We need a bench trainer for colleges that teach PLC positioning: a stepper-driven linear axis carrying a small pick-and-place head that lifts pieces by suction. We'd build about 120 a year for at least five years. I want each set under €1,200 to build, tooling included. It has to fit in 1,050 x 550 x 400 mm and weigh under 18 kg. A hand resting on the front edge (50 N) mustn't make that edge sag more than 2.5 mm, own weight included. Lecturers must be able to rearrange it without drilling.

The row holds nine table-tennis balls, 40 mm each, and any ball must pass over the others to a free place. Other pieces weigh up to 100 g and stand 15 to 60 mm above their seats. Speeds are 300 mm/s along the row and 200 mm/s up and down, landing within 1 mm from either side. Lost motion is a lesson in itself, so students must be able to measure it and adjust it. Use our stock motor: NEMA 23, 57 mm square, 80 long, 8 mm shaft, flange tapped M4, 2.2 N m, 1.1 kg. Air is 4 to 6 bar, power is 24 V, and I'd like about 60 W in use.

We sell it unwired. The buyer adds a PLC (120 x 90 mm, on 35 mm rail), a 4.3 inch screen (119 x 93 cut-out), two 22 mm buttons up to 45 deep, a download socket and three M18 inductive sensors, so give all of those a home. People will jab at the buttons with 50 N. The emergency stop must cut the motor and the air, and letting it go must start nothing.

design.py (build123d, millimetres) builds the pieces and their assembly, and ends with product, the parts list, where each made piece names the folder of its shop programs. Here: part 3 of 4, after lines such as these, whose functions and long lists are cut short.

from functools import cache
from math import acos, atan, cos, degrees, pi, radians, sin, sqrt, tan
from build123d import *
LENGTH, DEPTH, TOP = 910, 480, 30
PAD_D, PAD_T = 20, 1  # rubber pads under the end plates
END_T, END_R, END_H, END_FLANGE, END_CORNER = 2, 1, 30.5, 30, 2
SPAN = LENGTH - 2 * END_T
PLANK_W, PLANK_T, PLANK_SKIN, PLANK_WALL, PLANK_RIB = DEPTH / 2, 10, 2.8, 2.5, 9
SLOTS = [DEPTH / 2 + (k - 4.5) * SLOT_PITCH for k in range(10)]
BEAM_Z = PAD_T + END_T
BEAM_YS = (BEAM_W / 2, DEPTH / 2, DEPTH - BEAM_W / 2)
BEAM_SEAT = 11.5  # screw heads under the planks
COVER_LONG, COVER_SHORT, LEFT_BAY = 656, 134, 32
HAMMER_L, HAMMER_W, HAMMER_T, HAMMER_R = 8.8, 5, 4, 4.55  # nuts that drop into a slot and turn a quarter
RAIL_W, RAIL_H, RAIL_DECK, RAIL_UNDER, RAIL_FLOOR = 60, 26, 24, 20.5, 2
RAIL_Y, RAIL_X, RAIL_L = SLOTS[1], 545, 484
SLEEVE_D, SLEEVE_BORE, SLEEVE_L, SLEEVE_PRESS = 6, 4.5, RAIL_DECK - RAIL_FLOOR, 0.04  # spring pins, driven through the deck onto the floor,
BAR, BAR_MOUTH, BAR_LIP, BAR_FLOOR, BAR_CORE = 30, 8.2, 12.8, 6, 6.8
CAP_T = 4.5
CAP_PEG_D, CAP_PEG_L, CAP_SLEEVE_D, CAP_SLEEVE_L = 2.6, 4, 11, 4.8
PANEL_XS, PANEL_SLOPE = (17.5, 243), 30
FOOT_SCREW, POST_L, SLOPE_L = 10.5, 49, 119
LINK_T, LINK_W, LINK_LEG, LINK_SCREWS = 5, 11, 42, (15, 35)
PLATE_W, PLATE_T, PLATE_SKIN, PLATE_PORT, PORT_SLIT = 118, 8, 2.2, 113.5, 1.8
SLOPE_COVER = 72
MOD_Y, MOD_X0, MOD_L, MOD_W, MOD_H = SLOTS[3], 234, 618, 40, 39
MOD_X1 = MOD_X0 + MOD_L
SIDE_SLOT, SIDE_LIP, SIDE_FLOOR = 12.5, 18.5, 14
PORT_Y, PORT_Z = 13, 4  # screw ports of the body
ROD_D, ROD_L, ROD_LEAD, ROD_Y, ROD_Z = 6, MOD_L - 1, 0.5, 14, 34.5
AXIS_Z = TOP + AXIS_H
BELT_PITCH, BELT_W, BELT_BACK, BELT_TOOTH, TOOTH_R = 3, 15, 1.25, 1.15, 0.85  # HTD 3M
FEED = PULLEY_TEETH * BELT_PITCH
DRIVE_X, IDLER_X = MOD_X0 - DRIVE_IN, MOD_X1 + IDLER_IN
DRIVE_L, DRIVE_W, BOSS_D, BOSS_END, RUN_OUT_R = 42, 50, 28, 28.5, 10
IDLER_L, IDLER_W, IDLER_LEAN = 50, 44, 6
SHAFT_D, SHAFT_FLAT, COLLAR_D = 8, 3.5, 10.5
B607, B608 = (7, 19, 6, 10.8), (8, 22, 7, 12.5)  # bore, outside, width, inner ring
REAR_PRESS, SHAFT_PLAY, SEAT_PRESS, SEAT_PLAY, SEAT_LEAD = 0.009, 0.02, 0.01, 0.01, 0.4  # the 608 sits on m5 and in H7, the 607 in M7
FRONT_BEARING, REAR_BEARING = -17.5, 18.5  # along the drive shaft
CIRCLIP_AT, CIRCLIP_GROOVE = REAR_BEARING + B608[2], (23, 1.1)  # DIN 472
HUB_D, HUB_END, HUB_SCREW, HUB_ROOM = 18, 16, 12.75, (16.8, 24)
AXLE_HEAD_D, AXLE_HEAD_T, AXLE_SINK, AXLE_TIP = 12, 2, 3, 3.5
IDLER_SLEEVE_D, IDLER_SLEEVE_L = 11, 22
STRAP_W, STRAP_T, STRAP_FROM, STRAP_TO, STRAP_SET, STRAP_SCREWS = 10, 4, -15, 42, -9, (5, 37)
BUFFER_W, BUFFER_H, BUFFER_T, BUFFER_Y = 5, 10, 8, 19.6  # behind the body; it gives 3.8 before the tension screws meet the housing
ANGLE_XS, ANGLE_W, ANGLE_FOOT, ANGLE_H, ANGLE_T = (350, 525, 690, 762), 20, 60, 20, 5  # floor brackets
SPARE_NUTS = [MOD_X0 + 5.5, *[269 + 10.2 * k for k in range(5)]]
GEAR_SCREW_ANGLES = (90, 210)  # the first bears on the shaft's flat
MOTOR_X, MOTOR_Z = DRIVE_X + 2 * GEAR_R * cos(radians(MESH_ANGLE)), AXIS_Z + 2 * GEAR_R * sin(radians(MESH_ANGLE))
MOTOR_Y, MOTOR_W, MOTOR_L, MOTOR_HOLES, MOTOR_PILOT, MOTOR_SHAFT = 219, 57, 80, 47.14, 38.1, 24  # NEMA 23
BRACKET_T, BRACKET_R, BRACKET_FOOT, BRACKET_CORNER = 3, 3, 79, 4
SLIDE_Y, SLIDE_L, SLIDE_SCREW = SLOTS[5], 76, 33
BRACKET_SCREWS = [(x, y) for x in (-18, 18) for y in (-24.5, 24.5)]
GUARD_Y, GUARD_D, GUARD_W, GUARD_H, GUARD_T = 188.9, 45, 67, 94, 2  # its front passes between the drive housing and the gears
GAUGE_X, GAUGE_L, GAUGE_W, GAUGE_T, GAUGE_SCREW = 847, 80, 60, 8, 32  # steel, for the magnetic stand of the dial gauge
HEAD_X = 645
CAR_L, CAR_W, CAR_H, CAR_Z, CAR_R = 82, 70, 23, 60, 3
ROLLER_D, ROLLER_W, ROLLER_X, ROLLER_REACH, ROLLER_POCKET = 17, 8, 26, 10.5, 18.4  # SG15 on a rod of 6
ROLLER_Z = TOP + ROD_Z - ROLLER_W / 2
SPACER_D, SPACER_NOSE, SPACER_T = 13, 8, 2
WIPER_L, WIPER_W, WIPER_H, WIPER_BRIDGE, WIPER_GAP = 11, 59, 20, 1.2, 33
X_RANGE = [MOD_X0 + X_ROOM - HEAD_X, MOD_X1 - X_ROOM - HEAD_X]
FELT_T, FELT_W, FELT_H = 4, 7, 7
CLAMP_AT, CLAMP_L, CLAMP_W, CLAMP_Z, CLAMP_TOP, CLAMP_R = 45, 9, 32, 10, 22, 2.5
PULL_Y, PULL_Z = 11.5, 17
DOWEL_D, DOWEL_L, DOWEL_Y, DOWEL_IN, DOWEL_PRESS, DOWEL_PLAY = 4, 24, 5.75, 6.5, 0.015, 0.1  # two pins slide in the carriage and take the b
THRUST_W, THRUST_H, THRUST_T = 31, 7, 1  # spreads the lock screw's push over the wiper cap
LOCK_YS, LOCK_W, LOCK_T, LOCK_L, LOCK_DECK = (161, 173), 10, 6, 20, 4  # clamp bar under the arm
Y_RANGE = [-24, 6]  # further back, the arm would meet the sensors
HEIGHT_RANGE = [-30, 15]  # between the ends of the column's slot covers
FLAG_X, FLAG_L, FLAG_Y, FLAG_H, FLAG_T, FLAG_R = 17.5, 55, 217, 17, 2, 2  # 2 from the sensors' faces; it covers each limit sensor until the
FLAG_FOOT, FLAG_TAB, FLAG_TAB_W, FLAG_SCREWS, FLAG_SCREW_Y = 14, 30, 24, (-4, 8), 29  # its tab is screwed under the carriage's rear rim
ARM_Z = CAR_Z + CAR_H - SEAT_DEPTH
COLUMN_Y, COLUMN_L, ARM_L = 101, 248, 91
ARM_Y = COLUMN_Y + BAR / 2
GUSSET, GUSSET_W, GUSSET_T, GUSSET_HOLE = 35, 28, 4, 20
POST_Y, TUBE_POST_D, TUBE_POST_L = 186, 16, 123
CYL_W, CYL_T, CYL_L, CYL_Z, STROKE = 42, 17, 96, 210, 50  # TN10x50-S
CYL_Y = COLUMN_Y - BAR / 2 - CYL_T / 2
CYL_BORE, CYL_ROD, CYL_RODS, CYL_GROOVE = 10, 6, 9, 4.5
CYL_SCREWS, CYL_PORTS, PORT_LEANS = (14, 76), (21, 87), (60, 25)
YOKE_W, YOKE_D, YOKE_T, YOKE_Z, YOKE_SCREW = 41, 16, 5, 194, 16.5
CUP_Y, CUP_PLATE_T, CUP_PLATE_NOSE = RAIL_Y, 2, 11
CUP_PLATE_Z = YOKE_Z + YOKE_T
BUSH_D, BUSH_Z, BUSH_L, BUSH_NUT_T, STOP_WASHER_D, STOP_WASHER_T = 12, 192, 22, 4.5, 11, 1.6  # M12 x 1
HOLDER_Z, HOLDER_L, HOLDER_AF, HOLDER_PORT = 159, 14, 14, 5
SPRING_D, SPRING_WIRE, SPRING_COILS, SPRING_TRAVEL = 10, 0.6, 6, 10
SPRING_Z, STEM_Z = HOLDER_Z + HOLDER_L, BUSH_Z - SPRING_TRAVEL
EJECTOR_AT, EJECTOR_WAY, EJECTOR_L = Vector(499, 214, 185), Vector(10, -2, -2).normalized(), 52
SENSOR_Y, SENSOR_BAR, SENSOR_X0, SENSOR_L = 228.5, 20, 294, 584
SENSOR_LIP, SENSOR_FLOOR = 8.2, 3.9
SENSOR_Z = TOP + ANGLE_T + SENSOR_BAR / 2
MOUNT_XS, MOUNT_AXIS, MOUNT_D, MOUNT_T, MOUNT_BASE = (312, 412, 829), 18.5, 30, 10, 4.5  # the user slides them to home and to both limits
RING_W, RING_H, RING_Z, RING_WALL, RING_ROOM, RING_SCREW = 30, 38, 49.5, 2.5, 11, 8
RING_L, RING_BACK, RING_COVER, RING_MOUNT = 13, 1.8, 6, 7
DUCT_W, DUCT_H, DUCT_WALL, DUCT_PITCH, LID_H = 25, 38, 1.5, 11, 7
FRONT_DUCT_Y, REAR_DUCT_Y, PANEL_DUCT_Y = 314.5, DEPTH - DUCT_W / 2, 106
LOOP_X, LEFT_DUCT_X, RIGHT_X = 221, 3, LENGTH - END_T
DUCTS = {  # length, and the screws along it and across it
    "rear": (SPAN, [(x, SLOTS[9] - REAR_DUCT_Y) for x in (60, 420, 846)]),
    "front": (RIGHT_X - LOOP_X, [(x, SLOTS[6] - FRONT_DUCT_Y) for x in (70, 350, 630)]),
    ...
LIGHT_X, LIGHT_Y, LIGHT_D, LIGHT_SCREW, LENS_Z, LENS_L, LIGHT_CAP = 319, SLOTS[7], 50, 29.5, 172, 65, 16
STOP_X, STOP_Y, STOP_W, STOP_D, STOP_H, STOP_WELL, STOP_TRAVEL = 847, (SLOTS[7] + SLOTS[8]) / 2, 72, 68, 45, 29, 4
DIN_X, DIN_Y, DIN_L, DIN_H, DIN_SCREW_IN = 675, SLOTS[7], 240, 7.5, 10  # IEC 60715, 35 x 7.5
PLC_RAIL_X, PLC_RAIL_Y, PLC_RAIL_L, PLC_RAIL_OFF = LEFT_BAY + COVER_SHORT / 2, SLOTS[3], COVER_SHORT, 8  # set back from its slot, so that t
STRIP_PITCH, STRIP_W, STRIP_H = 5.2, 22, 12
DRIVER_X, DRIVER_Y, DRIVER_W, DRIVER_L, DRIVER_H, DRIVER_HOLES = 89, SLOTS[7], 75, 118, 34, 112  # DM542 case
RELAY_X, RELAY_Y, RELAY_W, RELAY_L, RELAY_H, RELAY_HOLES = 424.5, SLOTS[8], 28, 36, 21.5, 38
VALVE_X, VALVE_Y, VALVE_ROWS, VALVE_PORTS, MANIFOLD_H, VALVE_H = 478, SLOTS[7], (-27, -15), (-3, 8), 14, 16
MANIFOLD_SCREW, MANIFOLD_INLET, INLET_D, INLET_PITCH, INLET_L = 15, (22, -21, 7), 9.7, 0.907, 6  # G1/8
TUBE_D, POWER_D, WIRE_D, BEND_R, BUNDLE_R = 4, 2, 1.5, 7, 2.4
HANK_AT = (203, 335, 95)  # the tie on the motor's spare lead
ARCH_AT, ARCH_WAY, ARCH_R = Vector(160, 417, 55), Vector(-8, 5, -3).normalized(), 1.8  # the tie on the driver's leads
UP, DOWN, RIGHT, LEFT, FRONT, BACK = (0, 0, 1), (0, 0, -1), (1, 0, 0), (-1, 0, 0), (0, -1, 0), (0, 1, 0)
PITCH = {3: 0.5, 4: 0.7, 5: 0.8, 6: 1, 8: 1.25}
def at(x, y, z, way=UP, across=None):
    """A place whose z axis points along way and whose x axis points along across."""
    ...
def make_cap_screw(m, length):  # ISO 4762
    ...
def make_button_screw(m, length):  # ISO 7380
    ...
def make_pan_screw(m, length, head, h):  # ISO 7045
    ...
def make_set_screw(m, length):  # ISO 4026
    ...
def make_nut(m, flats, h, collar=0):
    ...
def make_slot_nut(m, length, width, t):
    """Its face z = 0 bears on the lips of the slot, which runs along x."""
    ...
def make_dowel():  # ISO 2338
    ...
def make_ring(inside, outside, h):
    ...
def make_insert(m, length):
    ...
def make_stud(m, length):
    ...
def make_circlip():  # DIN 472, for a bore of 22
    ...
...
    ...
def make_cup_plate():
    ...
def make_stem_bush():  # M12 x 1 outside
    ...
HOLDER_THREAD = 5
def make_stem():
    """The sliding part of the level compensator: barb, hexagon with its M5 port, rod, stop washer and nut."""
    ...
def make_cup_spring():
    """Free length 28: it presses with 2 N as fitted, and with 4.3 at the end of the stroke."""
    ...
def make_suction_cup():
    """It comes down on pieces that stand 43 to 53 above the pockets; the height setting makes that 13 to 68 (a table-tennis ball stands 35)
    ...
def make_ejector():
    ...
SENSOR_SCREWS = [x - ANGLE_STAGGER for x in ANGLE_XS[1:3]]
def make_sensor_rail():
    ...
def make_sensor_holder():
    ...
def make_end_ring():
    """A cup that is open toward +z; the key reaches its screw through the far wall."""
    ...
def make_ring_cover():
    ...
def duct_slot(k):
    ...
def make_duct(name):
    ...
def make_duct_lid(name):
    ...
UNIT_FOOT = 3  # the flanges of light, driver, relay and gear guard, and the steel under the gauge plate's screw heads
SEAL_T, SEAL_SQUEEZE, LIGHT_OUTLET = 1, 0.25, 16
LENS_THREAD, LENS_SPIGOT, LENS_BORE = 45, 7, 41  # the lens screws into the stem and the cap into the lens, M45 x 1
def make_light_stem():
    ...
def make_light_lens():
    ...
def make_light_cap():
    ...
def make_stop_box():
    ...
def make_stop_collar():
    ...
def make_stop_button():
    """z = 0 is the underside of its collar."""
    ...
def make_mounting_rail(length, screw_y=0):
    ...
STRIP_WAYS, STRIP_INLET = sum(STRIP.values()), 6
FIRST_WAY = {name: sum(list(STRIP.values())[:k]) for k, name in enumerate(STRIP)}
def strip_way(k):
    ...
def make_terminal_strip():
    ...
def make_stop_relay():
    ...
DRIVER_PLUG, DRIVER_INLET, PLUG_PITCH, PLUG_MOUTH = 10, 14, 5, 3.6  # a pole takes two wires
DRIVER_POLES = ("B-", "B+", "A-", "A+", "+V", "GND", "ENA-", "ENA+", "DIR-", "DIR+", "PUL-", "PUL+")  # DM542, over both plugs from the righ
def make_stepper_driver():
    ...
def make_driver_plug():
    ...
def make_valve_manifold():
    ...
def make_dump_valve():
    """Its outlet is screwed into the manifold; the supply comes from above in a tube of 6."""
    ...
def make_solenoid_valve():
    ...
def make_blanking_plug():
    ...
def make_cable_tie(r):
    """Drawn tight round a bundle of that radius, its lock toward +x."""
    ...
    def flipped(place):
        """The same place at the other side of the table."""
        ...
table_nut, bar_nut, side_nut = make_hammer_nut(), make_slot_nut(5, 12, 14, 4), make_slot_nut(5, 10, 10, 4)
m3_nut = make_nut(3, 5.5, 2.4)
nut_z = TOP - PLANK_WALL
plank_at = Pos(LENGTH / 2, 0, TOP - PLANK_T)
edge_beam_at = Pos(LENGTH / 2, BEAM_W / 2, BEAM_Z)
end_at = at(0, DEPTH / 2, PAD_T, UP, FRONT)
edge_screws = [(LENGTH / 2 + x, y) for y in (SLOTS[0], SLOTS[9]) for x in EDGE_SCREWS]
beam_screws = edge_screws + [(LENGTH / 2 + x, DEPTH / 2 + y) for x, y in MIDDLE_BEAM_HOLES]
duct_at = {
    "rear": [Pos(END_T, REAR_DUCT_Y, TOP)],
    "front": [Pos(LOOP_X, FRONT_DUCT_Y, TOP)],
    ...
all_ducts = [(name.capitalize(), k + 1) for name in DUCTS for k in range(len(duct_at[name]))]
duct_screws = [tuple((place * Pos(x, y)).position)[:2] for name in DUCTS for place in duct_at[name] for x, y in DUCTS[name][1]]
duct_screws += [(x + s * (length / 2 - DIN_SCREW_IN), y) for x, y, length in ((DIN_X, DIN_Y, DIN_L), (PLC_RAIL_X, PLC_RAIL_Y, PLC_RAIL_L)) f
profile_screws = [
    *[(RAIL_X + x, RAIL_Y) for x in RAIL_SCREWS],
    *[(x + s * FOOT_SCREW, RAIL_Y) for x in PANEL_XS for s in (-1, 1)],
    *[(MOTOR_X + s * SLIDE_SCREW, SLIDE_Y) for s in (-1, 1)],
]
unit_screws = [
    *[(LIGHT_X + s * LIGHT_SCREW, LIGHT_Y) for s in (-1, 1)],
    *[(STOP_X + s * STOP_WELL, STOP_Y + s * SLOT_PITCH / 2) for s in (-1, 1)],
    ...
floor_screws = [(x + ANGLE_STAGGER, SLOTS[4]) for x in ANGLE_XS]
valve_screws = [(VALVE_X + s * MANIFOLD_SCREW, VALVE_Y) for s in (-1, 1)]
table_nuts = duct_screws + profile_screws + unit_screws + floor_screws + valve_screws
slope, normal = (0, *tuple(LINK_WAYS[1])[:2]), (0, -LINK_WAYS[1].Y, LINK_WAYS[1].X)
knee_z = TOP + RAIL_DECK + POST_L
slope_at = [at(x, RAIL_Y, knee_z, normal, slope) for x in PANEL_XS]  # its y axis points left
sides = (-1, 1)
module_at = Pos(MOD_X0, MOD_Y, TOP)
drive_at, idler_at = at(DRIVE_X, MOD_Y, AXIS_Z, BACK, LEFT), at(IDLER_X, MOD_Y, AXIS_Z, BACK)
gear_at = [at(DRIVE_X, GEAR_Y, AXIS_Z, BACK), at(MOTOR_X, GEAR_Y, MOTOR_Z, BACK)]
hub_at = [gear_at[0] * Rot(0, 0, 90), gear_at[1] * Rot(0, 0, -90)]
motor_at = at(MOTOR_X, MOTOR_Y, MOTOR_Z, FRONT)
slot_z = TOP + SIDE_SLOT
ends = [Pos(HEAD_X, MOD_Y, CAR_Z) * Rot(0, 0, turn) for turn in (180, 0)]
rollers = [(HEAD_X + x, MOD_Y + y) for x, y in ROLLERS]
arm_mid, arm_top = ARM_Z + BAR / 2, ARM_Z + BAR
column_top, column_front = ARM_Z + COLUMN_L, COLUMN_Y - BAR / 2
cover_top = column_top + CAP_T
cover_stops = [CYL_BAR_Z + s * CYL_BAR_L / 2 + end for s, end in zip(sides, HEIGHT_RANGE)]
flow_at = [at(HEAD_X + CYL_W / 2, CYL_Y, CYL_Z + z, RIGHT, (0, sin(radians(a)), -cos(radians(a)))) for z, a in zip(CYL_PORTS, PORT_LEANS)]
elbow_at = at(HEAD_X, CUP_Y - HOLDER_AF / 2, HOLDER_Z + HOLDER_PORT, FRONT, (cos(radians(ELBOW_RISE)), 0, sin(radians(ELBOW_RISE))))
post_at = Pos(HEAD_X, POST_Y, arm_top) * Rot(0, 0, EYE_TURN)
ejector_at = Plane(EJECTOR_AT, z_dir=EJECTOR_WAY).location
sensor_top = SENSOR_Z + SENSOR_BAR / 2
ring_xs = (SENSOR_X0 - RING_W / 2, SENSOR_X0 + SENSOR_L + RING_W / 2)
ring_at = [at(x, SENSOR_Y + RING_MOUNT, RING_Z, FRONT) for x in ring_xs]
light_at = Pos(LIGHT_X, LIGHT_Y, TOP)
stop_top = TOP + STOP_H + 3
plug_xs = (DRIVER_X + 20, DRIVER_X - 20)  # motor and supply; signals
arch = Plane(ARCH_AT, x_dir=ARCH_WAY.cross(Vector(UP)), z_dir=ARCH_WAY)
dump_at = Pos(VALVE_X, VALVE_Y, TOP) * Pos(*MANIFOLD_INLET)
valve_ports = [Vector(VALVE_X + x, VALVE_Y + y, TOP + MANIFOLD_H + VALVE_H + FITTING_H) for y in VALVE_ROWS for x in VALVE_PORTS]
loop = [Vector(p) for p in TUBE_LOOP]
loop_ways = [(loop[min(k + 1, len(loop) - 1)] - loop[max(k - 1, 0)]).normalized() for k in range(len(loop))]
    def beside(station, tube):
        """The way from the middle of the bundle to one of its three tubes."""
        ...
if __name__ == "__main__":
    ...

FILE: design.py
    assembly = Compound(children=[
        *[place * piece for piece in [make_plank()] for place in (plank_at, flipped(plank_at))],  # Table plank
        *[place * piece for piece in [make_edge_beam()] for place in (edge_beam_at, flipped(edge_beam_at))],  # Edge beam
        Pos(LENGTH / 2, DEPTH / 2, BEAM_Z) * make_middle_beam(),  # Middle beam-1
        *[place * piece for piece in [make_end_plate()] for place in (end_at, flipped(end_at))],  # End plate
        *[at(x, y, BEAM_Z + BEAM_SEAT, DOWN) * make_cap_screw(4, 12) for x, y in beam_screws],  # Beam screw
        *[Pos(x, y, TOP - PLANK_T + PLANK_WALL + HAMMER_T) * table_nut for x, y in edge_screws],  # Beam nut
        *[at(x, y, PAD_T + END_HOLE_Z, way) * make_button_screw(4, 12) for x, way in ((0, LEFT), (LENGTH, RIGHT)) for y in BEAM_YS],  # End plate screw
        *[Pos(x, y, 0) * make_ring(0, PAD_D, PAD_T) for x in (17, LENGTH - 17) for y in (30, DEPTH - 30)],  # Rubber pad
        *[Pos(x, y, nut_z) * table_nut for x, y in table_nuts],  # Table nut
        Pos(END_T, SLOTS[0], TOP) * make_table_cover(SPAN),  # Front slot cover-1
        *[Pos(RIGHT_X - COVER_LONG, SLOTS[k], TOP) * make_table_cover(COVER_LONG) for k in (2, 5)],  # Long slot cover
        *[Pos(x, SLOTS[k], TOP) * make_table_cover(COVER_SHORT) for x, k in ((LEFT_BAY, 4), (LEFT_BAY, 5), (RIGHT_X - COVER_SHORT, 4))],  # Short slot cover

        Pos(RAIL_X, RAIL_Y, TOP) * make_pocket_rail(),  # Pocket rail-1
        *[Pos(x, RAIL_Y, TOP) * piece for piece in [make_panel_foot()] for x in PANEL_XS],  # Panel foot
        Pos(MOTOR_X, SLIDE_Y, TOP) * make_motor_slide(),  # Motor slide-1
        *[Pos(x, y, TOP + RAIL_FLOOR) * piece for piece in [make_rail_sleeve()] for x, y in profile_screws],  # Rail sleeve
        *[Pos(x, y, TOP + RAIL_DECK) * make_cap_screw(4, 30) for x, y in profile_screws],  # Rail screw
        *[at(x, RAIL_Y, TOP + RAIL_DECK, FRONT, UP) * piece for piece in [make_panel_post()] for x in PANEL_XS],  # Panel post
        *[at(x, RAIL_Y, TOP + RAIL_UNDER, DOWN) * make_button_screw(8, 16) for x in PANEL_XS],  # Post screw
        *[place * piece for piece in [make_panel_bar()] for place in slope_at],  # Panel bar
        *[at(x + s * (BAR_LIP - LINK_T / 2) - LINK_T / 2, RAIL_Y, knee_z, RIGHT) * piece for piece in [make_mitre_link()] for x, s in zip(PANEL_XS, sides)],  # Mitre link
        *[at(x + s * (BAR_FLOOR + 8), RAIL_Y + h["at"][0], knee_z + h["at"][1], (s, 0, 0)) * make_set_screw(5, 8) for x, s in zip(PANEL_XS, sides) for h in LINK_HOLES],  # Link screw
        at(sum(PANEL_XS) / 2, RAIL_Y, knee_z, normal) * make_panel_plate(),  # Panel plate-1
        *[place * at(PLATE_PORT, -s * BAR_FLOOR, 0, (0, -s, 0)) * make_cap_screw(4, 20) for place, s in zip(slope_at, sides)],  # Plate screw
        *[place * at(SLOPE_L - SLOPE_COVER, -s * BAR / 2, 0, (0, -s, 0)) * make_bar_cover(SLOPE_COVER) for place, s in zip(slope_at, sides)],  # Panel slot cover
        *[place * piece for piece in [make_profile_cap()] for place in (*[p * at(SLOPE_L, 0, 0, RIGHT) for p in slope_at], at(HEAD_X, ARM_Y + ARM_L, arm_mid, BACK), Pos(HEAD_X, COLUMN_Y, column_top))],  # Profile cap

        module_at * make_module_body(),  # Module body-1
        *[module_at * Pos(0.5, s * ROD_Y, ROD_Z) * piece for piece in [make_guide_rod()] for s in sides],  # Guide rod
        module_at * Rot(0, 0, 180) * make_drive_housing(),  # Drive housing-1
        *[at(MOD_X0 - DRIVE_L, MOD_Y + s * PORT_Y, TOP + PORT_Z, LEFT) * make_cap_screw(4, 50) for s in sides],  # Housing screw, thread lock
        drive_at * Pos(0, 0, FRONT_BEARING) * make_ring(B607[3], B607[1], B607[2]),  # Front bearing outer ring-1
        drive_at * Pos(0, 0, FRONT_BEARING) * make_ring(B607[0], B607[3], B607[2]),  # Front bearing inner ring-1
        drive_at * Pos(0, 0, REAR_BEARING) * make_ring(B608[3], B608[1], B608[2]),  # Rear bearing outer ring-1
        drive_at * Pos(0, 0, REAR_BEARING) * make_ring(B608[0], B608[3], B608[2]),  # Rear bearing inner ring-1
        drive_at * Pos(0, 0, CIRCLIP_AT + 0.05) * make_circlip(),  # Circlip-1
        drive_at * make_drive_shaft(),  # Drive shaft-1
        drive_at * make_drive_pulley(),  # Drive pulley-1
        drive_at * at(SHAFT_FLAT + 5, 0, HUB_SCREW, RIGHT) * make_set_screw(4, 5),  # Pulley set screw, thread lock-1
        Pos(MOD_X1, MOD_Y, TOP) * make_idler_housing(),  # Idler housing-1
        *[at(MOD_X1, MOD_Y + s * (SIDE_LIP - STRAP_T), slot_z, (0, s, 0)) * piece for piece in [make_housing_strap()] for s in sides],  # Housing strap
        *[at(MOD_X1 + x, MOD_Y + s * IDLER_W / 2, slot_z, (0, s, 0)) * make_button_screw(5, 8) for s in sides for x in STRAP_SCREWS],  # Strap screw, thread lock
        *[at(MOD_X1 + STRAP_SET, MOD_Y + s * (SIDE_FLOOR + 5), slot_z, (0, s, 0)) * make_set_screw(5, 5) for s in sides],  # Strap set screw
        idler_at * make_idler_pulley(),  # Idler pulley-1
        idler_at * Pos(0, 0, -IDLER_SLEEVE_L / 2) * make_ring(SHAFT_D, IDLER_SLEEVE_D, IDLER_SLEEVE_L),  # Idler sleeve-1
        idler_at * Pos(0, 0, AXLE_SINK - IDLER_W / 2) * make_idler_axle(),  # Idler axle-1
        idler_at * Pos(0, 0, IDLER_W / 2 + AXLE_PLAY + 0.05) * make_e_clip(),  # E-clip-1
        at(DRIVE_X, MOD_Y, AXIS_Z, FRONT) * make_belt(),  # Belt-1
        *[at(x, MOD_Y + BUFFER_Y, TOP + ROD_Z, way) * piece for piece in [make_buffer()] for x, way in ((MOD_X0, RIGHT), (MOD_X1, LEFT))],  # Buffer
        *[Pos(x, ANGLE_Y, TOP) * piece for piece in [make_floor_bracket()] for x in ANGLE_XS],  # Floor bracket
        *[at(x, MOD_Y + SIDE_LIP, slot_z, BACK) * side_nut for x in ANGLE_XS],  # Module nut
        *[at(x, MOD_Y - SIDE_LIP, slot_z - 0.2, FRONT) * side_nut for x in SPARE_NUTS],  # Spare nut
        *[at(x, ANGLE_Y + ANGLE_T, slot_z, BACK) * make_button_screw(5, 10) for x in ANGLE_XS],  # Bracket screw
        *[Pos(x, y, TOP + ANGLE_T) * make_cap_screw(4, 12) for x, y in floor_screws],  # Floor screw

        gear_at[0] * make_module_gear(),  # Module gear-1
        gear_at[1] * make_motor_gear(),  # Motor gear-1
        *[place * piece for piece in [make_gear_hub()] for place in hub_at],  # Gear hub
        *[place * Rot(0, 0, a) * at(r + 5, 0, GEAR_SCREW_Z, RIGHT) * make_set_screw(4, 5) for place in hub_at for a, r in zip(GEAR_SCREW_ANGLES, (SHAFT_FLAT, (SHAFT_D - SHAFT_PLAY) / 2))],  # Gear set screw, locking patch
        motor_at * make_motor_stator(),  # Motor stator-1
        motor_at * make_motor_rotor(),  # Motor rotor-1
        Pos(MOTOR_X, BRACKET_Y, TOP + RAIL_H) * make_motor_bracket(),  # Motor bracket-1
        *[motor_at * Pos(x, y, BRACKET_T) * make_pan_screw(4, 8, 8, 3.1) for x, y in MOTOR_SCREWS],  # Motor screw, thread lock
        *[Pos(MOTOR_X + x, SLIDE_Y + y, TOP + RAIL_H + BRACKET_T) * make_button_screw(4, 8) for x, y in BRACKET_SCREWS],  # Slide screw, thread lock
        Pos(MOTOR_X, GUARD_Y, TOP) * make_gear_guard(),  # Gear guard-1
        Pos(GAUGE_X, RAIL_Y, TOP) * make_gauge_plate(),  # Gauge plate-1

        ends[1] * make_carriage(),  # Carriage-1
        *[Pos(x, y, ROLLER_Z) * piece for piece in [make_roller()] for x, y in rollers],  # Roller
        *[Pos(x, y, ROLLER_Z) * make_ring(5, SPACER_NOSE + 0.4, ROLLER_W) for x, y in rollers],  # Roller inner ring
        *[Pos(x, y, ROLLER_Z + ROLLER_W) * piece for piece in [make_roller_spacer()] for x, y in rollers],  # Roller spacer
        *[at(x, y, ROLLER_Z, DOWN) * make_button_screw(5, 20) for x, y in rollers],  # Roller screw, thread lock
        *[at(HEAD_X + x, MOD_Y + y, CAR_Z + CAR_H, UP, (s, 0, 0)) * piece for piece in [make_eccentric_bush()] for (x, y), s in zip(ECCENTRICS, sides)],  # Eccentric bush
        *[end * Pos(CAR_L / 2, 0) * piece for piece in [make_wiper_cap()] for end in ends],  # Wiper cap

        *[end * at(CAR_L / 2 + 2 + FELT_T * (s < 0), s * FELT_Y, ROD_H, (s, 0, 0), (0, s, 0)) * piece for piece in [make_felt_wiper()] for end in ends for s in sides],  # Felt wiper
        *[end * Pos(CLAMP_AT, 0) * piece for piece in [make_belt_clamp()] for end in ends],  # Belt clamp
        *[end * Pos(CLAMP_AT, 0) * piece for piece in [make_belt_shoe()] for end in ends],  # Belt shoe
        *[end * at(CLAMP_AT + CLAMP_L, s * PULL_Y, PULL_Z, RIGHT) * make_button_screw(4, 20) for end in ends for s in sides],  # Tension screw
        *[end * at(CLAMP_AT + DOWEL_IN, s * DOWEL_Y, PULL_Z, LEFT) * piece for piece in [make_dowel()] for end in ends for s in sides],  # Clamp pin
        *[end * at(CAR_L / 2 + WIPER_BRIDGE, 0, PULL_Z, RIGHT) * piece for piece in [make_thrust_plate()] for end in ends],  # Thrust plate
        *[end * at(CAR_L / 2 + WIPER_BRIDGE + THRUST_T + 10, 0, PULL_Z, RIGHT) * make_set_screw(4, 10) for end in ends],  # Lock screw
        Pos(HEAD_X + FLAG_X, FLAG_Y, CAR_Z - FLAG_T) * Rot(0, 0, 180) * make_sensor_flag(),  # Sensor flag-1
        *[at(HEAD_X + x, MOD_Y + FLAG_SCREW_Y, CAR_Z - FLAG_T, DOWN) * make_button_screw(4, 8) for x in FLAG_SCREWS],  # Flag screw, thread lock

        at(HEAD_X, ARM_Y, arm_mid, UP, BACK) * make_arm(),  # Arm-1
        at(HEAD_X, COLUMN_Y, ARM_Z, FRONT, UP) * make_column(),  # Column-1
        at(HEAD_X, COLUMN_Y + BAR_LIP, arm_mid, FRONT) * make_button_screw(8, 20),  # Arm screw, thread lock-1
        Pos(HEAD_X, COLUMN_Y, column_top) * make_ring(8.4, CAP_SLEEVE_D, CAP_SLEEVE_L),  # Column cap ring-1
        Pos(HEAD_X, COLUMN_Y, column_top + CAP_SLEEVE_L) * make_button_screw(8, 16),  # Column cap screw-1
        Pos(HEAD_X, LOCK_Y, CAR_Z + LOCK_Z) * make_clamp_bar(),  # Clamp bar-1
        *[Pos(HEAD_X, y, arm_mid + BAR_FLOOR) * make_cap_screw(4, 30) for y in LOCK_YS],  # Clamp screw
        Pos(HEAD_X, ARM_Y, arm_top) * make_gusset(),  # Gusset-1
        *[place * make_button_screw(5, 10) for place in (Pos(HEAD_X, ARM_Y + GUSSET_HOLE, arm_top + GUSSET_T), at(HEAD_X, ARM_Y + GUSSET_T, arm_top + GUSSET_HOLE, BACK))],  # Gusset screw
        *[at(HEAD_X, y, arm_mid + BAR_LIP, UP, BACK) * bar_nut for y in (ARM_Y + GUSSET_HOLE, POST_Y)],  # Arm nut
        at(HEAD_X, COLUMN_Y + BAR_LIP, arm_top + GUSSET_HOLE, BACK, UP) * bar_nut,  # Column nut-1
        post_at * make_tube_post(),  # Tube post-1
        at(HEAD_X, POST_Y, arm_top - 7.5, DOWN) * make_stud(5, 16),  # Post stud, thread lock-1
        *[at(HEAD_X + s * BAR / 2, COLUMN_Y, ARM_Z, (s, 0, 0), UP) * make_bar_cover(cover_top - ARM_Z) for s in sides],  # Column side cover
        at(HEAD_X, column_front, ARM_Z, FRONT, UP) * make_bar_cover(cover_stops[0] - ARM_Z),  # Column lower cover-1
        at(HEAD_X, column_front, cover_stops[1], FRONT, UP) * make_bar_cover(cover_top - cover_stops[1]),  # Column upper cover-1
        at(HEAD_X, ARM_Y, arm_top + GUSSET, BACK, UP) * make_bar_cover(cover_top - arm_top - GUSSET),  # Column rear cover-1
        *[at(HEAD_X + s * BAR / 2, ARM_Y, arm_mid, (s, 0, 0), BACK) * make_bar_cover(ARM_L + CAP_T) for s in sides],  # Arm cover

        Pos(HEAD_X, CYL_Y, CYL_Z) * make_cylinder_body(),  # Cylinder body-1
        Pos(HEAD_X, CYL_Y, YOKE_Z) * make_cylinder_rods(),  # Cylinder rods-1
        *[at(HEAD_X, column_front - CYL_T + CYL_GROOVE, CYL_Z + z, FRONT) * make_cap_screw(3, 20) for z in CYL_SCREWS],  # Cylinder screw, locking patch
        at(HEAD_X, COLUMN_Y - BAR_LIP, CYL_BAR_Z, FRONT, UP) * make_cylinder_bar(),  # Cylinder bar-1
        *[place * piece for piece in [make_flow_needle()] for place in flow_at],  # Flow control needle
        *[place * piece for piece in [make_flow_banjo()] for place in flow_at],  # Flow control banjo
        Pos(HEAD_X, CYL_Y, CUP_PLATE_Z) * make_cup_plate(),  # Cup plate-1
        *[at(HEAD_X + s * YOKE_SCREW, CYL_Y, YOKE_Z + 3, DOWN) * make_cap_screw(3, 8) for s in sides],  # Cup plate screw, thread lock
        *[at(HEAD_X + s * YOKE_SCREW, CYL_Y, CUP_PLATE_Z + CUP_PLATE_T, UP, BACK) * m3_nut for s in sides],  # Cup plate nut
        Pos(HEAD_X, CUP_Y, BUSH_Z) * make_stem_bush(),  # Stem bush-1
        *[Pos(HEAD_X, CUP_Y, z) * make_nut(BUSH_D, 16, BUSH_NUT_T) for z in (CUP_PLATE_Z - BUSH_NUT_T, CUP_PLATE_Z + CUP_PLATE_T)],  # Bush nut
        Pos(HEAD_X, CUP_Y, HOLDER_Z) * make_stem(),  # Stem-1
        Pos(HEAD_X, CUP_Y, SPRING_Z) * make_cup_spring(),  # Cup spring-1
        Pos(HEAD_X, CUP_Y, HOLDER_Z) * make_suction_cup(),  # Suction cup-1
        elbow_at * make_vacuum_elbow(),  # Vacuum elbow-1
        ejector_at * make_ejector(),  # Ejector-1

        Pos(SENSOR_X0, SENSOR_Y, SENSOR_Z) * make_sensor_rail(),  # Sensor rail-1
        *[Pos(x, SENSOR_Y, SENSOR_Z + SENSOR_FLOOR) * make_cap_screw(4, 18) for x in SENSOR_SCREWS],  # Sensor rail screw
        *[Pos(x, SENSOR_Y, sensor_top) * piece for piece in [make_sensor_holder()] for x in MOUNT_XS],  # Sensor holder
        *[at(x, SENSOR_Y + SENSOR_BAR / 2 + MOUNT_BASE, SENSOR_Z, BACK) * make_cap_screw(4, 10) for x in MOUNT_XS],  # Holder screw
        *[at(x, SENSOR_Y + SENSOR_LIP, SENSOR_Z, BACK) * make_slot_nut(4, 10, 8, 3) for x in MOUNT_XS],  # Holder nut
        *[place * piece for piece in [make_end_ring()] for place in ring_at],  # End ring
        *[place * piece for piece in [make_ring_cover()] for place in ring_at],  # Ring cover
        *[at(x - s * RING_ROOM, SENSOR_Y, SENSOR_Z, (s, 0, 0)) * make_button_screw(5, 12) for x, s in zip(ring_xs, sides)],  # Ring screw
        *[place * Pos(0, RING_SCREW, RING_BACK) * make_pan_screw(3, 6, 5.6, 2.4) for place in ring_at],  # Ring cover screw
        *[place * Pos(0, RING_SCREW) * make_insert(3, 4) for place in ring_at],  # Ring cover insert

        duct_at["rear"][0] * make_duct("rear"),  # Rear duct-1
        duct_at["front"][0] * make_duct("front"),  # Front duct-1
        *[place * make_duct("cross") for place in duct_at["cross"]],  # Cross duct
        duct_at["left"][0] * make_duct("left"),  # Left duct-1
        duct_at["panel"][0] * make_duct("panel"),  # Panel duct-1
        duct_at["bay"][0] * make_duct("bay"),  # Bay duct-1
        duct_at["rear"][0] * make_duct_lid("rear"),  # Rear duct lid-1
        duct_at["front"][0] * make_duct_lid("front"),  # Front duct lid-1
        *[place * make_duct_lid("cross") for place in duct_at["cross"]],  # Cross duct lid
        duct_at["left"][0] * make_duct_lid("left"),  # Left duct lid-1
        duct_at["panel"][0] * make_duct_lid("panel"),  # Panel duct lid-1
        duct_at["bay"][0] * make_duct_lid("bay"),  # Bay duct lid-1
        *[Pos(x, y, TOP + DUCT_WALL) * make_button_screw(4, 8) for x, y in duct_screws],  # Duct screw
        light_at * make_light_stem(),  # Light stem-1
        *[light_at * Pos(0, 0, z - SEAL_SQUEEZE / 2) * make_ring(LENS_THREAD, LIGHT_D, SEAL_T + SEAL_SQUEEZE) for z in (LENS_Z - SEAL_T, LENS_Z + LENS_L)],  # Light seal
        light_at * Pos(0, 0, LENS_Z) * make_light_lens(),  # Light lens-1
        light_at * Pos(0, 0, LENS_Z + LENS_L + SEAL_T) * make_light_cap(),  # Light cap-1
        Pos(STOP_X, STOP_Y, TOP) * make_stop_box(),  # Stop box-1
        Pos(STOP_X, STOP_Y, stop_top) * make_stop_collar(),  # Stop collar-1
        Pos(STOP_X, STOP_Y, stop_top) * make_stop_button(),  # Emergency stop button-1
        at(DRIVER_X, DRIVER_Y, TOP, UP, BACK) * make_stepper_driver(),  # Stepper driver-1
        *[at(x, DRIVER_Y + DRIVER_W / 2, TOP + DRIVER_INLET, UP, BACK) * piece for piece in [make_driver_plug()] for x in plug_xs],  # Driver plug
        Pos(RELAY_X, RELAY_Y, TOP) * make_stop_relay(),  # Stop relay-1
        *[Pos(x, y, TOP + UNIT_FOOT) * make_cap_screw(4, 10) for x, y in unit_screws],  # Unit screw
        Pos(DIN_X, DIN_Y, TOP) * make_mounting_rail(DIN_L),  # Mounting rail-1
        Pos(PLC_RAIL_X, PLC_RAIL_Y + PLC_RAIL_OFF, TOP) * make_mounting_rail(PLC_RAIL_L, -PLC_RAIL_OFF),  # Controller rail-1
        Pos(DIN_X, DIN_Y, TOP + DIN_H) * make_terminal_strip(),  # Terminal strip-1
        Pos(VALVE_X, VALVE_Y, TOP) * make_valve_manifold(),  # Valve manifold-1
        dump_at * make_dump_valve(),  # Dump valve-1
        *[Pos(VALVE_X, VALVE_Y + y, TOP + MANIFOLD_H) * piece for piece in [make_solenoid_valve()] for y in VALVE_ROWS],  # Solenoid valve
        *[Pos(x, y, TOP + MANIFOLD_H) * make_cap_screw(4, 20) for x, y in valve_screws],  # Manifold screw
        Pos(valve_ports[3]) * make_blanking_plug(),  # Blanking plug-1
        *[Plane(loop[k], x_dir=beside(k, tube), z_dir=loop_ways[k]).location * make_cable_tie(BUNDLE_R + TUBE_D / 2) for k, tube in ((1, 2), (4, 1), (5, 2))],  # Tube tie
        at(*HANK_AT, UP, BACK) * make_cable_tie(3.7),  # Lead tie-1
        arch.location * make_cable_tie(ARCH_R + POWER_D / 2),  # Driver lead tie-1
    ])

    def copies(name, *numbers):
        """Copies by name: the first so many, or those of a range."""
        return [f"{name}-{k}" for k in (range(1, numbers[0] + 1) if len(numbers) == 1 else range(numbers[0], numbers[1] + 1))]

    def made(folder, material, finish, **more):
        return {"folder": folder, "material": material, "finish": finish, **more}

    def bought(name, finish, material, grams, **more):
        return {"bought": name, "finish": finish, "material": material, "grams": grams, **more}

    def thread(male, d, start, end, pitch=None):
        return {"male": male, "d": d, "pitch": pitch or PITCH[d], "from": list(start), "to": list(end)}

    def slot_nut(m, slot, t, grams):
        return bought(f"slot nut M{m} for slot {slot}", "zinc steel", "mild steel S235", grams, threads=[thread(False, m, (0, 0, 0), (0, 0, -t))])

    def mounting_rail(length):
        return bought(f"mounting rail IEC 60715 35 x 7.5, aluminium, cut to {length}", "aluminium", extruded, round(0.17 * length))

    def cover(kind, length, finish="black plastic"):
        return bought(f"cover strip for slot {kind}, cut to {length:g}", finish, "TPE", round(0.018 * length, 1))

    def duct(name, lid):
        length = DUCTS[name][0]
        what = "lid of slotted wiring duct" if lid else "slotted wiring duct"
        return bought(f"{what} 25 x 38, cut to {length:g}", "#86858b plastic", "PVC", round((0.06 if lid else 0.17) * length))

    extruded, alloy, steel, nylon = "aluminium 6063-T6", "aluminium 6061-T6", "free-cutting steel 11SMnPb30", "PA12"
    silver, black = "anodised aluminium", "black plastic"
    motor = "stepper motor NEMA 23, 57 x 80, 2.2 N m, 1.8 degrees, 3 A, flange tapped M4"
    cylinder = "twin-rod air cylinder TN10x50-S, bore 10, stroke 50, two pistons"
    roller = "grooved track roller bearing SG15, 5 x 17 x 8"
    idler = "flanged idler pulley HTD 3M, 25 teeth, for a belt of 15, with two ball bearings on a sleeve of bore 8"
    plunger = "level compensator for suction cups, M12 x 1, stroke 10, side port M5"
    flow = "elbow flow control M5, tube 4"
    light = "LED signal light 24 V 3 W, three colours with buzzer"
    light_thread = thread(True, LENS_THREAD, (0, 0, 0), (0, 0, -LENS_SPIGOT), 1)
    stop = "boxed emergency stop switch, latching mushroom 40, normally closed, 24 V 10 A"
    driver = "microstep driver DM542, 20 to 50 V, 4.2 A peak, signals 5 to 24 V, with plug-in terminals"
    island = "valve island M5, two 5/2 solenoid valves 24 V 1 W"

    pieces = {
        "Table plank": made("table_plank", extruded, silver),
        "Edge beam": made("edge_beam", alloy, "black anodised"),
        "Middle beam": made("middle_beam", alloy, "black anodised"),
        "End plate": made("end_plate", "steel DC01", "black paint"),
        "Pocket rail": made("pocket_rail", extruded, silver),
        "Panel foot": made("panel_foot", extruded, silver),
        "Motor slide": made("motor_slide", extruded, silver),
        "Panel post": made("panel_post", extruded, silver),
        "Panel bar": made("panel_bar", extruded, silver),
        "Mitre link": made("mitre_link", "mild steel S235", "zinc steel"),
        "Panel plate": made("panel_plate", extruded, silver),
        "Profile cap": made("profile_cap", nylon, "dark grey plastic"),
        "Module body": made("module_body", extruded, silver, set=True),
        "Guide rod": made("guide_rod", "hardened shaft steel", "chrome"),
        "Drive housing": made("drive_housing", alloy, "black anodised"),
        "Idler housing": made("idler_housing", alloy, "black anodised"),
        "Housing strap": made("housing_strap", "mild steel S235", "blackened steel"),
        "Drive shaft": made("drive_shaft", "stainless steel 303", "stainless steel"),
        "Idler axle": made("idler_axle", steel, "blackened steel"),
        "Floor bracket": made("floor_bracket", extruded, silver),
        "Module gear": made("module_gear", "ABS", "white plastic"),
        "Motor gear": made("motor_gear", "ABS", "white plastic"),
        "Gear hub": made("gear_hub", steel, "blackened steel"),
        "Motor bracket": made("motor_bracket", "mild steel S235", "black paint"),
        "Gear guard": made("gear_guard", nylon, black),
        "Gauge plate": made("gauge_plate", "mild steel S235", "zinc steel"),
        "Carriage": made("carriage", alloy, "black anodised"),
        "Roller spacer": made("roller_spacer", "stainless steel 303", "stainless steel"),
        "Eccentric bush": made("eccentric_bush", "stainless steel 303", "stainless steel"),
        "Wiper cap": made("wiper_cap", nylon, black),
        "Felt wiper": made("felt_wiper", "felt", "grey felt"),
        "Belt clamp": made("belt_clamp", alloy, "black anodised"),
        "Belt shoe": made("belt_shoe", nylon, black),
        "Thrust plate": made("thrust_plate", "steel DC01", "blackened steel"),
        "Sensor flag": made("sensor_flag", "steel DC01", "blackened steel"),
        "Arm": made("arm", extruded, silver),
        "Column": made("column", extruded, silver),
        "Clamp bar": made("clamp_bar", "mild steel S235", "zinc steel"),
        "Cylinder bar": made("cylinder_bar", "mild steel S235", "zinc steel"),
        "Tube post": made("tube_post", alloy, "aluminium"),
        "Cup plate": made("cup_plate", alloy, "aluminium"),
        "Sensor rail": made("sensor_rail", extruded, silver),
        "Sensor holder": made("sensor_holder", nylon, black),
        "End ring": made("end_ring", nylon, black),
        "Ring cover": made("ring_cover", nylon, black),

        **{name: {"bought": size, "finish": "zinc steel"} for size, names in {
            "ISO4762 M3x8": ["Cup plate screw, thread lock"], "ISO4762 M3x20": ["Cylinder screw, locking patch"], "ISO4762 M4x10": ["Holder screw", "Unit screw"],
            "ISO4762 M4x12": ["Beam screw", "Floor screw"], "ISO4762 M4x18": ["Sensor rail screw"],
            "ISO4762 M4x20": ["Plate screw", "Manifold screw"], "ISO4762 M4x30": ["Rail screw", "Clamp screw"], "ISO4762 M4x50": ["Housing screw, thread lock"],
            "ISO7380 M4x8": ["Duct screw", "Slide screw, thread lock", "Flag screw, thread lock"], "ISO7380 M4x12": ["End plate screw"], "ISO7380 M4x20": ["Tension screw"],
            "ISO7380 M5x8": ["Strap screw, thread lock"], "ISO7380 M5x10": ["Bracket screw", "Gusset screw"], "ISO7380 M5x12": ["Ring screw"], "ISO7380 M5x20": ["Roller screw, thread lock"],
            "ISO7380 M8x16": ["Post screw", "Column cap screw"], "ISO7380 M8x20": ["Arm screw, thread lock"], "ISO7045 M4x8": ["Motor screw, thread lock"], "ISO7045 M3x6": ["Ring cover screw"],
            "ISO4026 M4x5": ["Pulley set screw, thread lock", "Gear set screw, locking patch"], "ISO4026 M4x10": ["Lock screw"], "ISO4026 M5x5": ["Strap set screw"],
            "ROD M5x16": ["Post stud, thread lock"], "ISO4026 M5x8": ["Link screw"], "ISO4032 M3": ["Cup plate nut"], "DIN6799 7": ["E-clip"],
        }.items() for name in names},
        **{f"{name} bearing {ring} ring": {"bought": f"BEARING {size}"} for name, size in (("Front", 607), ("Rear", 608)) for ring in ("outer", "inner")},
        "Ring cover insert": {"bought": "INSERT M3x4"}, "Clamp pin": {"bought": f"ISO2338 {DOWEL_D}x{DOWEL_L}"},
        **{name: bought("drop-in hammer nut M4 for slot 5, with spring ball", "zinc steel", "mild steel S235", 1, threads=[thread(False, 4, (0, 0, 0), (0, 0, -HAMMER_T))]) for name in ("Beam nut", "Table nut")},
        "Rail sleeve": bought(f"slotted spring pin ISO 13337 {SLEEVE_D} x {SLEEVE_L}", "blackened steel", "spring steel", 2.1),
        "Holder nut": slot_nut(4, "5, 3 thick", 3, 1.6),
        "Module nut": slot_nut(5, 5, 4, 2.5), "Spare nut": slot_nut(5, 5, 4, 2.5),
        "Arm nut": slot_nut(5, 8, 4, 4.6), "Column nut": slot_nut(5, 8, 4, 4.6),
        "Bush nut": bought("panel nut M12 x 1, 16 across flats", "nickel", "brass C360", 4, threads=[thread(False, BUSH_D, (0, 0, 0), (0, 0, BUSH_NUT_T), 1)]),
        "Column cap ring": bought("steel spacer ring 8.4 x 11 x 4.8", "zinc steel", "mild steel S235", 1.4),
        "Circlip": bought("internal circlip DIN 472 22 x 1", "blackened steel", "spring steel", 1, flexible=True),
        "Rubber pad": bought("self-adhesive rubber pad 20 x 1", "black rubber", "rubber", 0.4),
        "Buffer": bought("self-adhesive rubber buffer 10 x 5 x 8, 70 Shore A", "black rubber", "rubber", 0.5),
        "Front slot cover": cover(5, SPAN), "Long slot cover": cover(5, COVER_LONG), "Short slot cover": cover(5, COVER_SHORT),
        "Panel slot cover": cover(8, SLOPE_COVER, "#b4b4b8 plastic"), "Column side cover": cover(8, cover_top - ARM_Z), "Arm cover": cover(8, ARM_L + CAP_T),
        "Column lower cover": cover(8, cover_stops[0] - ARM_Z), "Column upper cover": cover(8, cover_top - cover_stops[1]), "Column rear cover": cover(8, cover_top - arm_top - GUSSET),
        **{f"{name.capitalize()} duct{' lid' * lid}": duct(name, lid) for name in DUCTS for lid in (0, 1)},
        "Belt": bought(f"toothed belt HTD 3M, 3 mm pitch, 15 wide, {BELT_TEETH * BELT_PITCH} long, polyurethane with steel cords", "#ecebe4 plastic", "TPU", 55),
        "Drive pulley": bought("flanged timing pulley HTD 3M, 25 teeth, for a belt of 15, bore 8 H7", "aluminium", alloy, 21, threads=[thread(False, 4, (HUB_D / 2, 0, HUB_SCREW), (SHAFT_D / 2, 0, HUB_SCREW))]),
        "Idler pulley": bought(idler, "aluminium", alloy, 19), "Idler sleeve": bought(idler, "steel", "bearing steel 100Cr6", 7),
        "Motor stator": bought(motor, "black paint", "mild steel S235", 780, threads=[thread(False, 4, (x, y, 0), (x, y, -MOTOR_FLANGE)) for x, y in MOTOR_SCREWS]),
        "Motor rotor": bought(motor, "steel", "steel C45", 320),
        "Roller": bought(roller, "steel", "bearing steel 100Cr6", 8), "Roller inner ring": bought(roller, "steel", "bearing steel 100Cr6", 2),
        "Gusset": bought("die-cast corner bracket 35 x 35 x 28 for profile 30", "#77777c paint", "aluminium A380", 26),
        "Cylinder body": bought(cylinder, "#dcdde0 paint", extruded, 135, threads=[thread(False, 5, (CYL_W / 2, 0, z), (CYL_W / 2 - 5, 0, z)) for z in CYL_PORTS]),
        "Cylinder rods": bought(cylinder, "blackened steel", "steel C45", 55),
        "Flow control needle": bought(flow, "nickel", "brass C360", 6, threads=[thread(True, 5, (0, 0, 0), (0, 0, -4))]), "Flow control banjo": bought(flow, black, "PBT-GF30", 3),
        "Stem bush": bought(plunger, "nickel", "brass C360", 14, threads=[thread(True, BUSH_D, (0, 0, 0), (0, 0, BUSH_L), 1)]),
        "Stem": bought(plunger, "nickel", "brass C360", 33, threads=[thread(False, 5, (0, -HOLDER_AF / 2, HOLDER_PORT), (0, HOLDER_THREAD - HOLDER_AF / 2, HOLDER_PORT))]),
        "Cup spring": bought(plunger, "stainless steel", "stainless steel 304", 0.5),
        "Vacuum elbow": bought("push-in elbow M5, tube 4", black, "PBT-GF30", 4, threads=[thread(True, 5, (0, 0, 0), (0, 0, -3.5))]),
        "Suction cup": bought("flat suction cup 25, silicone", "#e9e4e0 rubber", "silicone", 2),
        "Ejector": bought("in-line vacuum ejector, nozzle 0.7, tube 4", "white plastic", "PBT-GF30", 7),
        "Light stem": bought(light, "polished aluminium", alloy, 230, threads=[thread(False, LENS_THREAD, (0, 0, LENS_Z - SEAL_T), (0, 0, LENS_Z - LENS_SPIGOT), 1)]),
        "Light lens": bought(light, "white plastic", "PC", 55, threads=[light_thread, thread(False, LENS_THREAD, (0, 0, LENS_L), (0, 0, LENS_L + SEAL_T - LENS_SPIGOT), 1)]),
        "Light cap": bought(light, "aluminium", alloy, 45, threads=[light_thread]),
        "Light seal": bought(light, "black rubber", "rubber", 0.5),
        "Stop box": bought(stop, black, "PC", 125), "Stop collar": bought(stop, "#e8c22a plastic", "PC", 12), "Emergency stop button": bought(stop, "#d81e28 plastic", "PC", 16),
        "Stepper driver": bought(driver, "black paint", extruded, 260), "Driver plug": bought(driver, "#3c9a50 plastic", "PA6", 10),
        "Mounting rail": mounting_rail(DIN_L), "Controller rail": mounting_rail(PLC_RAIL_L),
        "Terminal strip": bought(f"rail terminal block, {STRIP_WAYS} ways with plug-in bridges, 2.5 mm2, 20 A", "#8c8c90 plastic", "PA6", 130),
        "Stop relay": bought("power relay with mounting flanges and flat tabs, coil 24 V 1 W with diode, two make contacts 24 V 10 A", "#77777c plastic", "PC", 40),
        "Valve manifold": bought(island, "aluminium", extruded, 65, threads=[thread(False, INLET_D, MANIFOLD_INLET, Vector(MANIFOLD_INLET) - Vector(INLET_L + 2, 0), INLET_PITCH)]),
        "Solenoid valve": bought(island, black, "PBT-GF30", 40),
        "Dump valve": bought("3/2 solenoid valve, shut and venting without current, 24 V 2 W, outlet G1/8 male, inlet for tube 6", black, "PBT-GF30", 50,
                             threads=[thread(True, INLET_D, (0, 0, 0), (-INLET_L, 0, 0), INLET_PITCH)]),
        "Blanking plug": bought("blanking plug for push-in fittings, 4 mm", black, "PBT-GF30", 0.3),
        **{name: bought("cable tie 2.5 x 100, black", black, "PA6", 0.2) for name in ("Tube tie", "Driver lead tie")}, "Lead tie": bought("cable tie 2.5 x 100, yellow", "#d8d030 plastic", "PA6", 0.2),
    }

    bodies = {
        "frame": ["Table plank-1"],
        "carriage": ["Carriage-1", *copies("Roller inner ring", 4), *copies("Roller spacer", 4), *copies("Roller screw, thread lock", 4), *copies("Eccentric bush", 2), *copies("Wiper cap", 2),
                     *copies("Felt wiper", 4), *copies("Belt clamp", 2), *copies("Belt shoe", 2), *copies("Tension screw", 4), *copies("Clamp pin", 4), *copies("Lock screw", 2),
                     *copies("Thrust plate", 2), "Sensor flag-1", *copies("Flag screw, thread lock", 2)],
        **{f"roller {k}": [f"Roller-{k}"] for k in range(1, 5)},
        "head": ["Arm-1", "Column-1", "Arm screw, thread lock-1", "Column cap ring-1", "Column cap screw-1", "Clamp bar-1", *copies("Clamp screw", 2), "Gusset-1", *copies("Gusset screw", 2), *copies("Arm nut", 2),
                 "Column nut-1", "Tube post-1", "Post stud, thread lock-1", *copies("Column side cover", 2), "Column lower cover-1", "Column upper cover-1", "Column rear cover-1",
                 *copies("Arm cover", 2), *copies("Profile cap", 3, 4), "Ejector-1"],  # the ejector hangs in its two tubes, and only follows the head
        "cylinder": ["Cylinder body-1", *copies("Cylinder screw, locking patch", 2), "Cylinder bar-1", *copies("Flow control needle", 2), *copies("Flow control banjo", 2)],
        "rods": ["Cylinder rods-1", "Cup plate-1", *copies("Cup plate screw, thread lock", 2), *copies("Cup plate nut", 2), "Stem bush-1", *copies("Bush nut", 2), "Cup spring-1"],
        "cup": ["Stem-1", "Suction cup-1", "Vacuum elbow-1"],
        "drive shaft": ["Drive shaft-1", "Drive pulley-1", "Pulley set screw, thread lock-1", "Front bearing inner ring-1", "Rear bearing inner ring-1", "Module gear-1", "Gear hub-1",
                        *copies("Gear set screw, locking patch", 2)],
        "rotor": ["Motor rotor-1", "Motor gear-1", "Gear hub-2", *copies("Gear set screw, locking patch", 3, 4)],
        "idler": ["Idler pulley-1"],
        "stop button": ["Emergency stop button-1"],
    }

    # The drive shaft slides into the front bearing and is fixed with retaining compound, so that no force of fitting goes through any balls; the gears' hubs are set in epoxy.
    joins = [
        *[[f"Rubber pad-{k}", f"End plate-{(k + 1) // 2}", "glue"] for k in range(1, 5)],
        ["Buffer-1", "Drive housing-1", "glue"], ["Buffer-2", "Idler housing-1", "glue"],
        *[[c, "Table plank-1", "snap"] for c in ("Front slot cover-1", "Long slot cover-1", "Short slot cover-1", "Short slot cover-3")],
        *[[c, "Table plank-2", "snap"] for c in ("Long slot cover-2", "Short slot cover-2")],
        *[[f"Panel slot cover-{k}", f"Panel bar-{k}", "snap"] for k in (1, 2)],
        *[[c, "Column-1", "snap"] for c in (*copies("Column side cover", 2), "Column lower cover-1", "Column upper cover-1", "Column rear cover-1")],
        *[[c, "Arm-1", "snap"] for c in copies("Arm cover", 2)],
        *[[f"Profile cap-{k}", bar, "glue"] for k, bar in enumerate(("Panel bar-1", "Panel bar-2", "Arm-1"), 1)],
        *[[c, "Module body-1", "crimp"] for c in copies("Guide rod", 2)],
        *[[c, "Module body-1", "rests"] for c in copies("Spare nut", len(SPARE_NUTS))],
        *[[f"Rail sleeve-{2 * k + n}", rail, "press"] for k, rail in enumerate(("Pocket rail-1", *copies("Panel foot", 2), "Motor slide-1")) for n in (1, 2)],
        ["Front bearing outer ring-1", "Drive housing-1", "press"], ["Front bearing inner ring-1", "Drive shaft-1", "glue"], ["Rear bearing inner ring-1", "Drive shaft-1", "press"],
        ["Gear hub-1", "Module gear-1", "glue"], ["Gear hub-2", "Motor gear-1", "glue"],
        ["Circlip-1", "Drive housing-1", "snap"], ["E-clip-1", "Idler axle-1", "snap"],
        *[[f"Felt wiper-{k}", f"Wiper cap-{(k + 1) // 2}", "glue"] for k in range(1, 5)],
        *[[f"Clamp pin-{k}", f"Belt clamp-{(k + 1) // 2}", "press"] for k in range(1, 5)],
        *[[f"Ring cover insert-{k}", f"Ring cover-{k}", "press"] for k in (1, 2)],
        ["Suction cup-1", "Stem-1", "snap"], ["Terminal strip-1", "Mounting rail-1", "snap"], ["Blanking plug-1", "Solenoid valve-2", "press"],
        *[[f"{name} duct lid-{k}", f"{name} duct-{k}", "snap"] for name, k in all_ducts],
    ]

    def hinge(name, on, place, axis):
        return {"name": name, "type": "hinge", "on": on, "moves": name, "at": list(place), "axis": list(axis)}

    def slide(name, on, moves, place, axis, limits, **more):
        return {"name": name, "type": "slide", "on": on, "moves": moves, "at": list(place), "axis": list(axis), "range": limits, **more}

    joints = [
        slide("X", "frame", "carriage", (HEAD_X, MOD_Y, TOP + ROD_Z), RIGHT, X_RANGE),
        slide("Y setting", "carriage", "head", (HEAD_X, MOD_Y, ARM_Z), BACK, Y_RANGE, holds_by=["Clamp bar-1", "Carriage-1"]),
        slide("height setting", "head", "cylinder", (HEAD_X, column_front, CYL_Z + CYL_L / 2), UP, HEIGHT_RANGE, holds_by=["Cylinder body-1", "Column-1"]),
        slide("Z", "cylinder", "rods", (HEAD_X, CYL_Y, CYL_Z), DOWN, [0, STROKE]),
        slide("cup spring", "rods", "cup", (HEAD_X, CUP_Y, BUSH_Z), UP, [0, SPRING_TRAVEL]),  # the round stem can also turn as far as its tube lets it
        hinge("drive shaft", "frame", (DRIVE_X, MOD_Y, AXIS_Z), BACK),
        hinge("rotor", "frame", (MOTOR_X, MOTOR_Y, MOTOR_Z), BACK),
        hinge("idler", "frame", (IDLER_X, MOD_Y, AXIS_Z), BACK),
        *[hinge(f"roller {k}", "carriage", (x, y, TOP + ROD_Z), UP) for k, (x, y) in enumerate(rollers, 1)],
        slide("stop button", "frame", "stop button", (STOP_X, STOP_Y, stop_top), DOWN, [0, STOP_TRAVEL], holds_by=["Emergency stop button-1", "Stop collar-1"]),  # it latches inside, and is turned to let go
    ]

    couples = [
        {"follows": "drive shaft", "drive": "X", "ratio": 360 / FEED, "between": ["Drive pulley-1", "Belt shoe-1"], "belt": "Belt-1"},
        {"follows": "rotor", "drive": "drive shaft", "ratio": -1, "between": ["Motor gear-1", "Module gear-1"]},
        {"follows": "idler", "drive": "drive shaft", "between": ["Idler pulley-1", "Drive pulley-1"], "belt": "Belt-1"},
        *[{"follows": f"roller {k}", "drive": "X", "between": [f"Roller-{k}", f"Guide rod-{(k + 1) // 2}"], "friction": True} for k in range(1, 5)],
    ]

    def cable(d, finish, stations):
        """A station is (body, point, way); without a way it heads from the point before to the one after."""
        points = [Vector(s[1]) for s in stations]
        ways = [(Vector(s[2]) if len(s) > 2 else points[k + 1] - points[k - 1]).normalized() for k, s in enumerate(stations)]
        return {"d": d, "finish": finish, "through": [[s[0], [round(v, 2) for v in p], [round(v, 3) for v in w]] for s, p, w in zip(stations, points, ways)]}

    def via(body, *points):
        return [(body, p) for p in points]

    def straight(body, start, way, length):
        return [(body, start, way), (body, Vector(start) + Vector(way) * length, way)]

    def corner(point, way_in, way_out):
        return [("frame", Vector(point) - Vector(way_in) * BEND_R, way_in), ("frame", Vector(point) + Vector(way_out) * BEND_R, way_out)]

    def out_of(body, place, z, reach):
        """From the floor of a push-in socket to its mouth."""
        plane = Plane(place)
        return straight(body, plane.from_local_coords((reach - 11, 0, z)), plane.x_dir, 12)

    def bundle(k):
        """Tube k of three through the loop that lets the head travel, and down into its valve."""
        stations = [("frame", loop[n] + beside(n, k) * BUNDLE_R, loop_ways[n]) for n in range(1, len(loop))]
        return [*stations, *straight("frame", valve_ports[k] + Vector(0, 0, 10), DOWN, 20)]

    def through_post(k):
        """The post's cross holes grip the tubes, and take the loop's drag off the fittings."""
        post = Plane(post_at)
        return straight("head", post.from_local_coords((TUBE_POST_D / 2 + 2, 0, EYE_HOLES[k]["at"][2])), -post.x_dir, TUBE_POST_D + 4)

    tubes = [
        [*out_of("cylinder", flow_at[1], BANJO_Z, BANJO_REACH), *via("head", (684, 105, 255), (697, 135, 237), (698, 170, 223), (680, 191, 217)), *through_post(0),
         *via("head", (610, 183, 211), (560, 206, 198), (508, 220, 191)), *bundle(0)],
        [*out_of("cylinder", flow_at[0], BANJO_Z, BANJO_REACH), *via("head", (689, 122, 207), (704, 146, 205), (703, 176, 205), (681, 192, 206)), *through_post(1),
         *via("head", (610, 184, 204), (560, 211, 194), (508, 225, 190)), *bundle(1)],
        [*out_of("cup", elbow_at, ELBOW_Z, ELBOW_REACH), *via("head", (702, 82, 187), (715, 125, 194), (711, 170, 197), (684, 192, 198)), *through_post(2), *via("head", (610, 183, 193), (578, 196, 177)),
         *straight("head", EJECTOR_AT + EJECTOR_WAY * (EJECTOR_L + 2), -EJECTOR_WAY, 13)],
        [*straight("head", EJECTOR_AT + EJECTOR_WAY * 11, -EJECTOR_WAY, 13), *bundle(2)],
    ]

    inlet_z, duct_wall = TOP + DIN_H + STRIP_INLET, FRONT_DUCT_Y + DUCT_W / 2
    way_xs = [DIN_X + strip_way(k) for k in range(STRIP_WAYS)]
    layers = [TOP + 12 + 2.1 * k for k in range(5)]  # wires lie one above the other, as the duct's slots pass them
    plug_y, coil_x = DRIVER_Y + DRIVER_W / 2 + DRIVER_PLUG, VALVE_X - 50

    def terminal(name, k=0):
        return FIRST_WAY[name] + k

    def from_way(k):
        return straight("frame", (way_xs[k], DIN_Y - STRIP_W / 2 + 5, inlet_z), FRONT, 6)

    def along_duct(k, lane, level, layer, slot, shift=0):
        """From way k of the terminal strip through the nearest slot into the front duct, along its floor, and out at the back through another slot."""
        x0, z0 = LOOP_X + duct_slot((way_xs[k] - LOOP_X) // DUCT_PITCH), layers[k % 3]
        x, y, z = LOOP_X + duct_slot(slot) + shift, FRONT_DUCT_Y + 2.1 * (lane - 4), layers[layer]
        turn_y = min(y, duct_wall - BEND_R - 1)
        floor = [("frame", (u, y, TOP + 4.7 + 2.1 * level), LEFT) for u in (x0 - 32, x + 35)]
        return [*from_way(k), ("frame", (x0, duct_wall + 3, z0), FRONT), *corner((x0, turn_y, z0), FRONT, LEFT), *floor, *corner((x, turn_y, z), LEFT, BACK)]

    def pole_x(name):
        plug, pole = divmod(DRIVER_POLES.index(name), 6)
        return plug_xs[plug] - (pole - 2.5) * PLUG_PITCH

    def into_plug(pole, y):
        """In DIR- the lead lies under the link."""
        x, z = pole_x(pole), TOP + DRIVER_INLET - WIRE_D / 2 * (pole == "DIR-")
        return [*corner((x, y, z), LEFT, FRONT), ("frame", (x, plug_y - 4, z), FRONT)]

    def common_link():
        """Takes the signals' common on from DIR- to PUL-, over the direction lead."""
        z = TOP + DRIVER_INLET + POWER_D / 2
        return [*straight("frame", (pole_x("DIR-"), plug_y - 4, z), BACK, 5), ("frame", (pole_x("DIR+"), plug_y + 1 + PLUG_PITCH, z + 1), LEFT),
                *straight("frame", (pole_x("PUL-"), plug_y + 1, z), FRONT, 5)]

    def driver_lead(k):
        """Supply, 0 V, the signals' common, direction and pulse."""
        start, pole = ((terminal("drives"), "+V"), (terminal("0 V", 4), "GND"), (terminal("0 V", 3), "DIR-"), (terminal("direction"), "DIR+"), (terminal("pulse"), "PUL+"))[k]
        y, z, turn = duct_wall + duct_slot(6), layers[k], radians(72 * k + 216)
        tied = arch.from_local_coords((ARCH_R * sin(turn), -ARCH_R * cos(turn), 0))
        rise = [Vector(p) + Vector(0, 2.2, 1) * (k - 2) for p in ((208, 400, 59), (190, 407, 66))]
        return [*along_duct(start, k % 2, k // 2, k, 1), *corner((LOOP_X + duct_slot(1), y, z), BACK, LEFT), ("frame", (LOOP_X - 0.5, y, z), LEFT), *via("frame", *rise),
                ("frame", tied, ARCH_WAY), *via("frame", (137, 431 + 2.2 * k, 47)), *into_plug(pole, plug_y + 17 + 2.2 * k)]
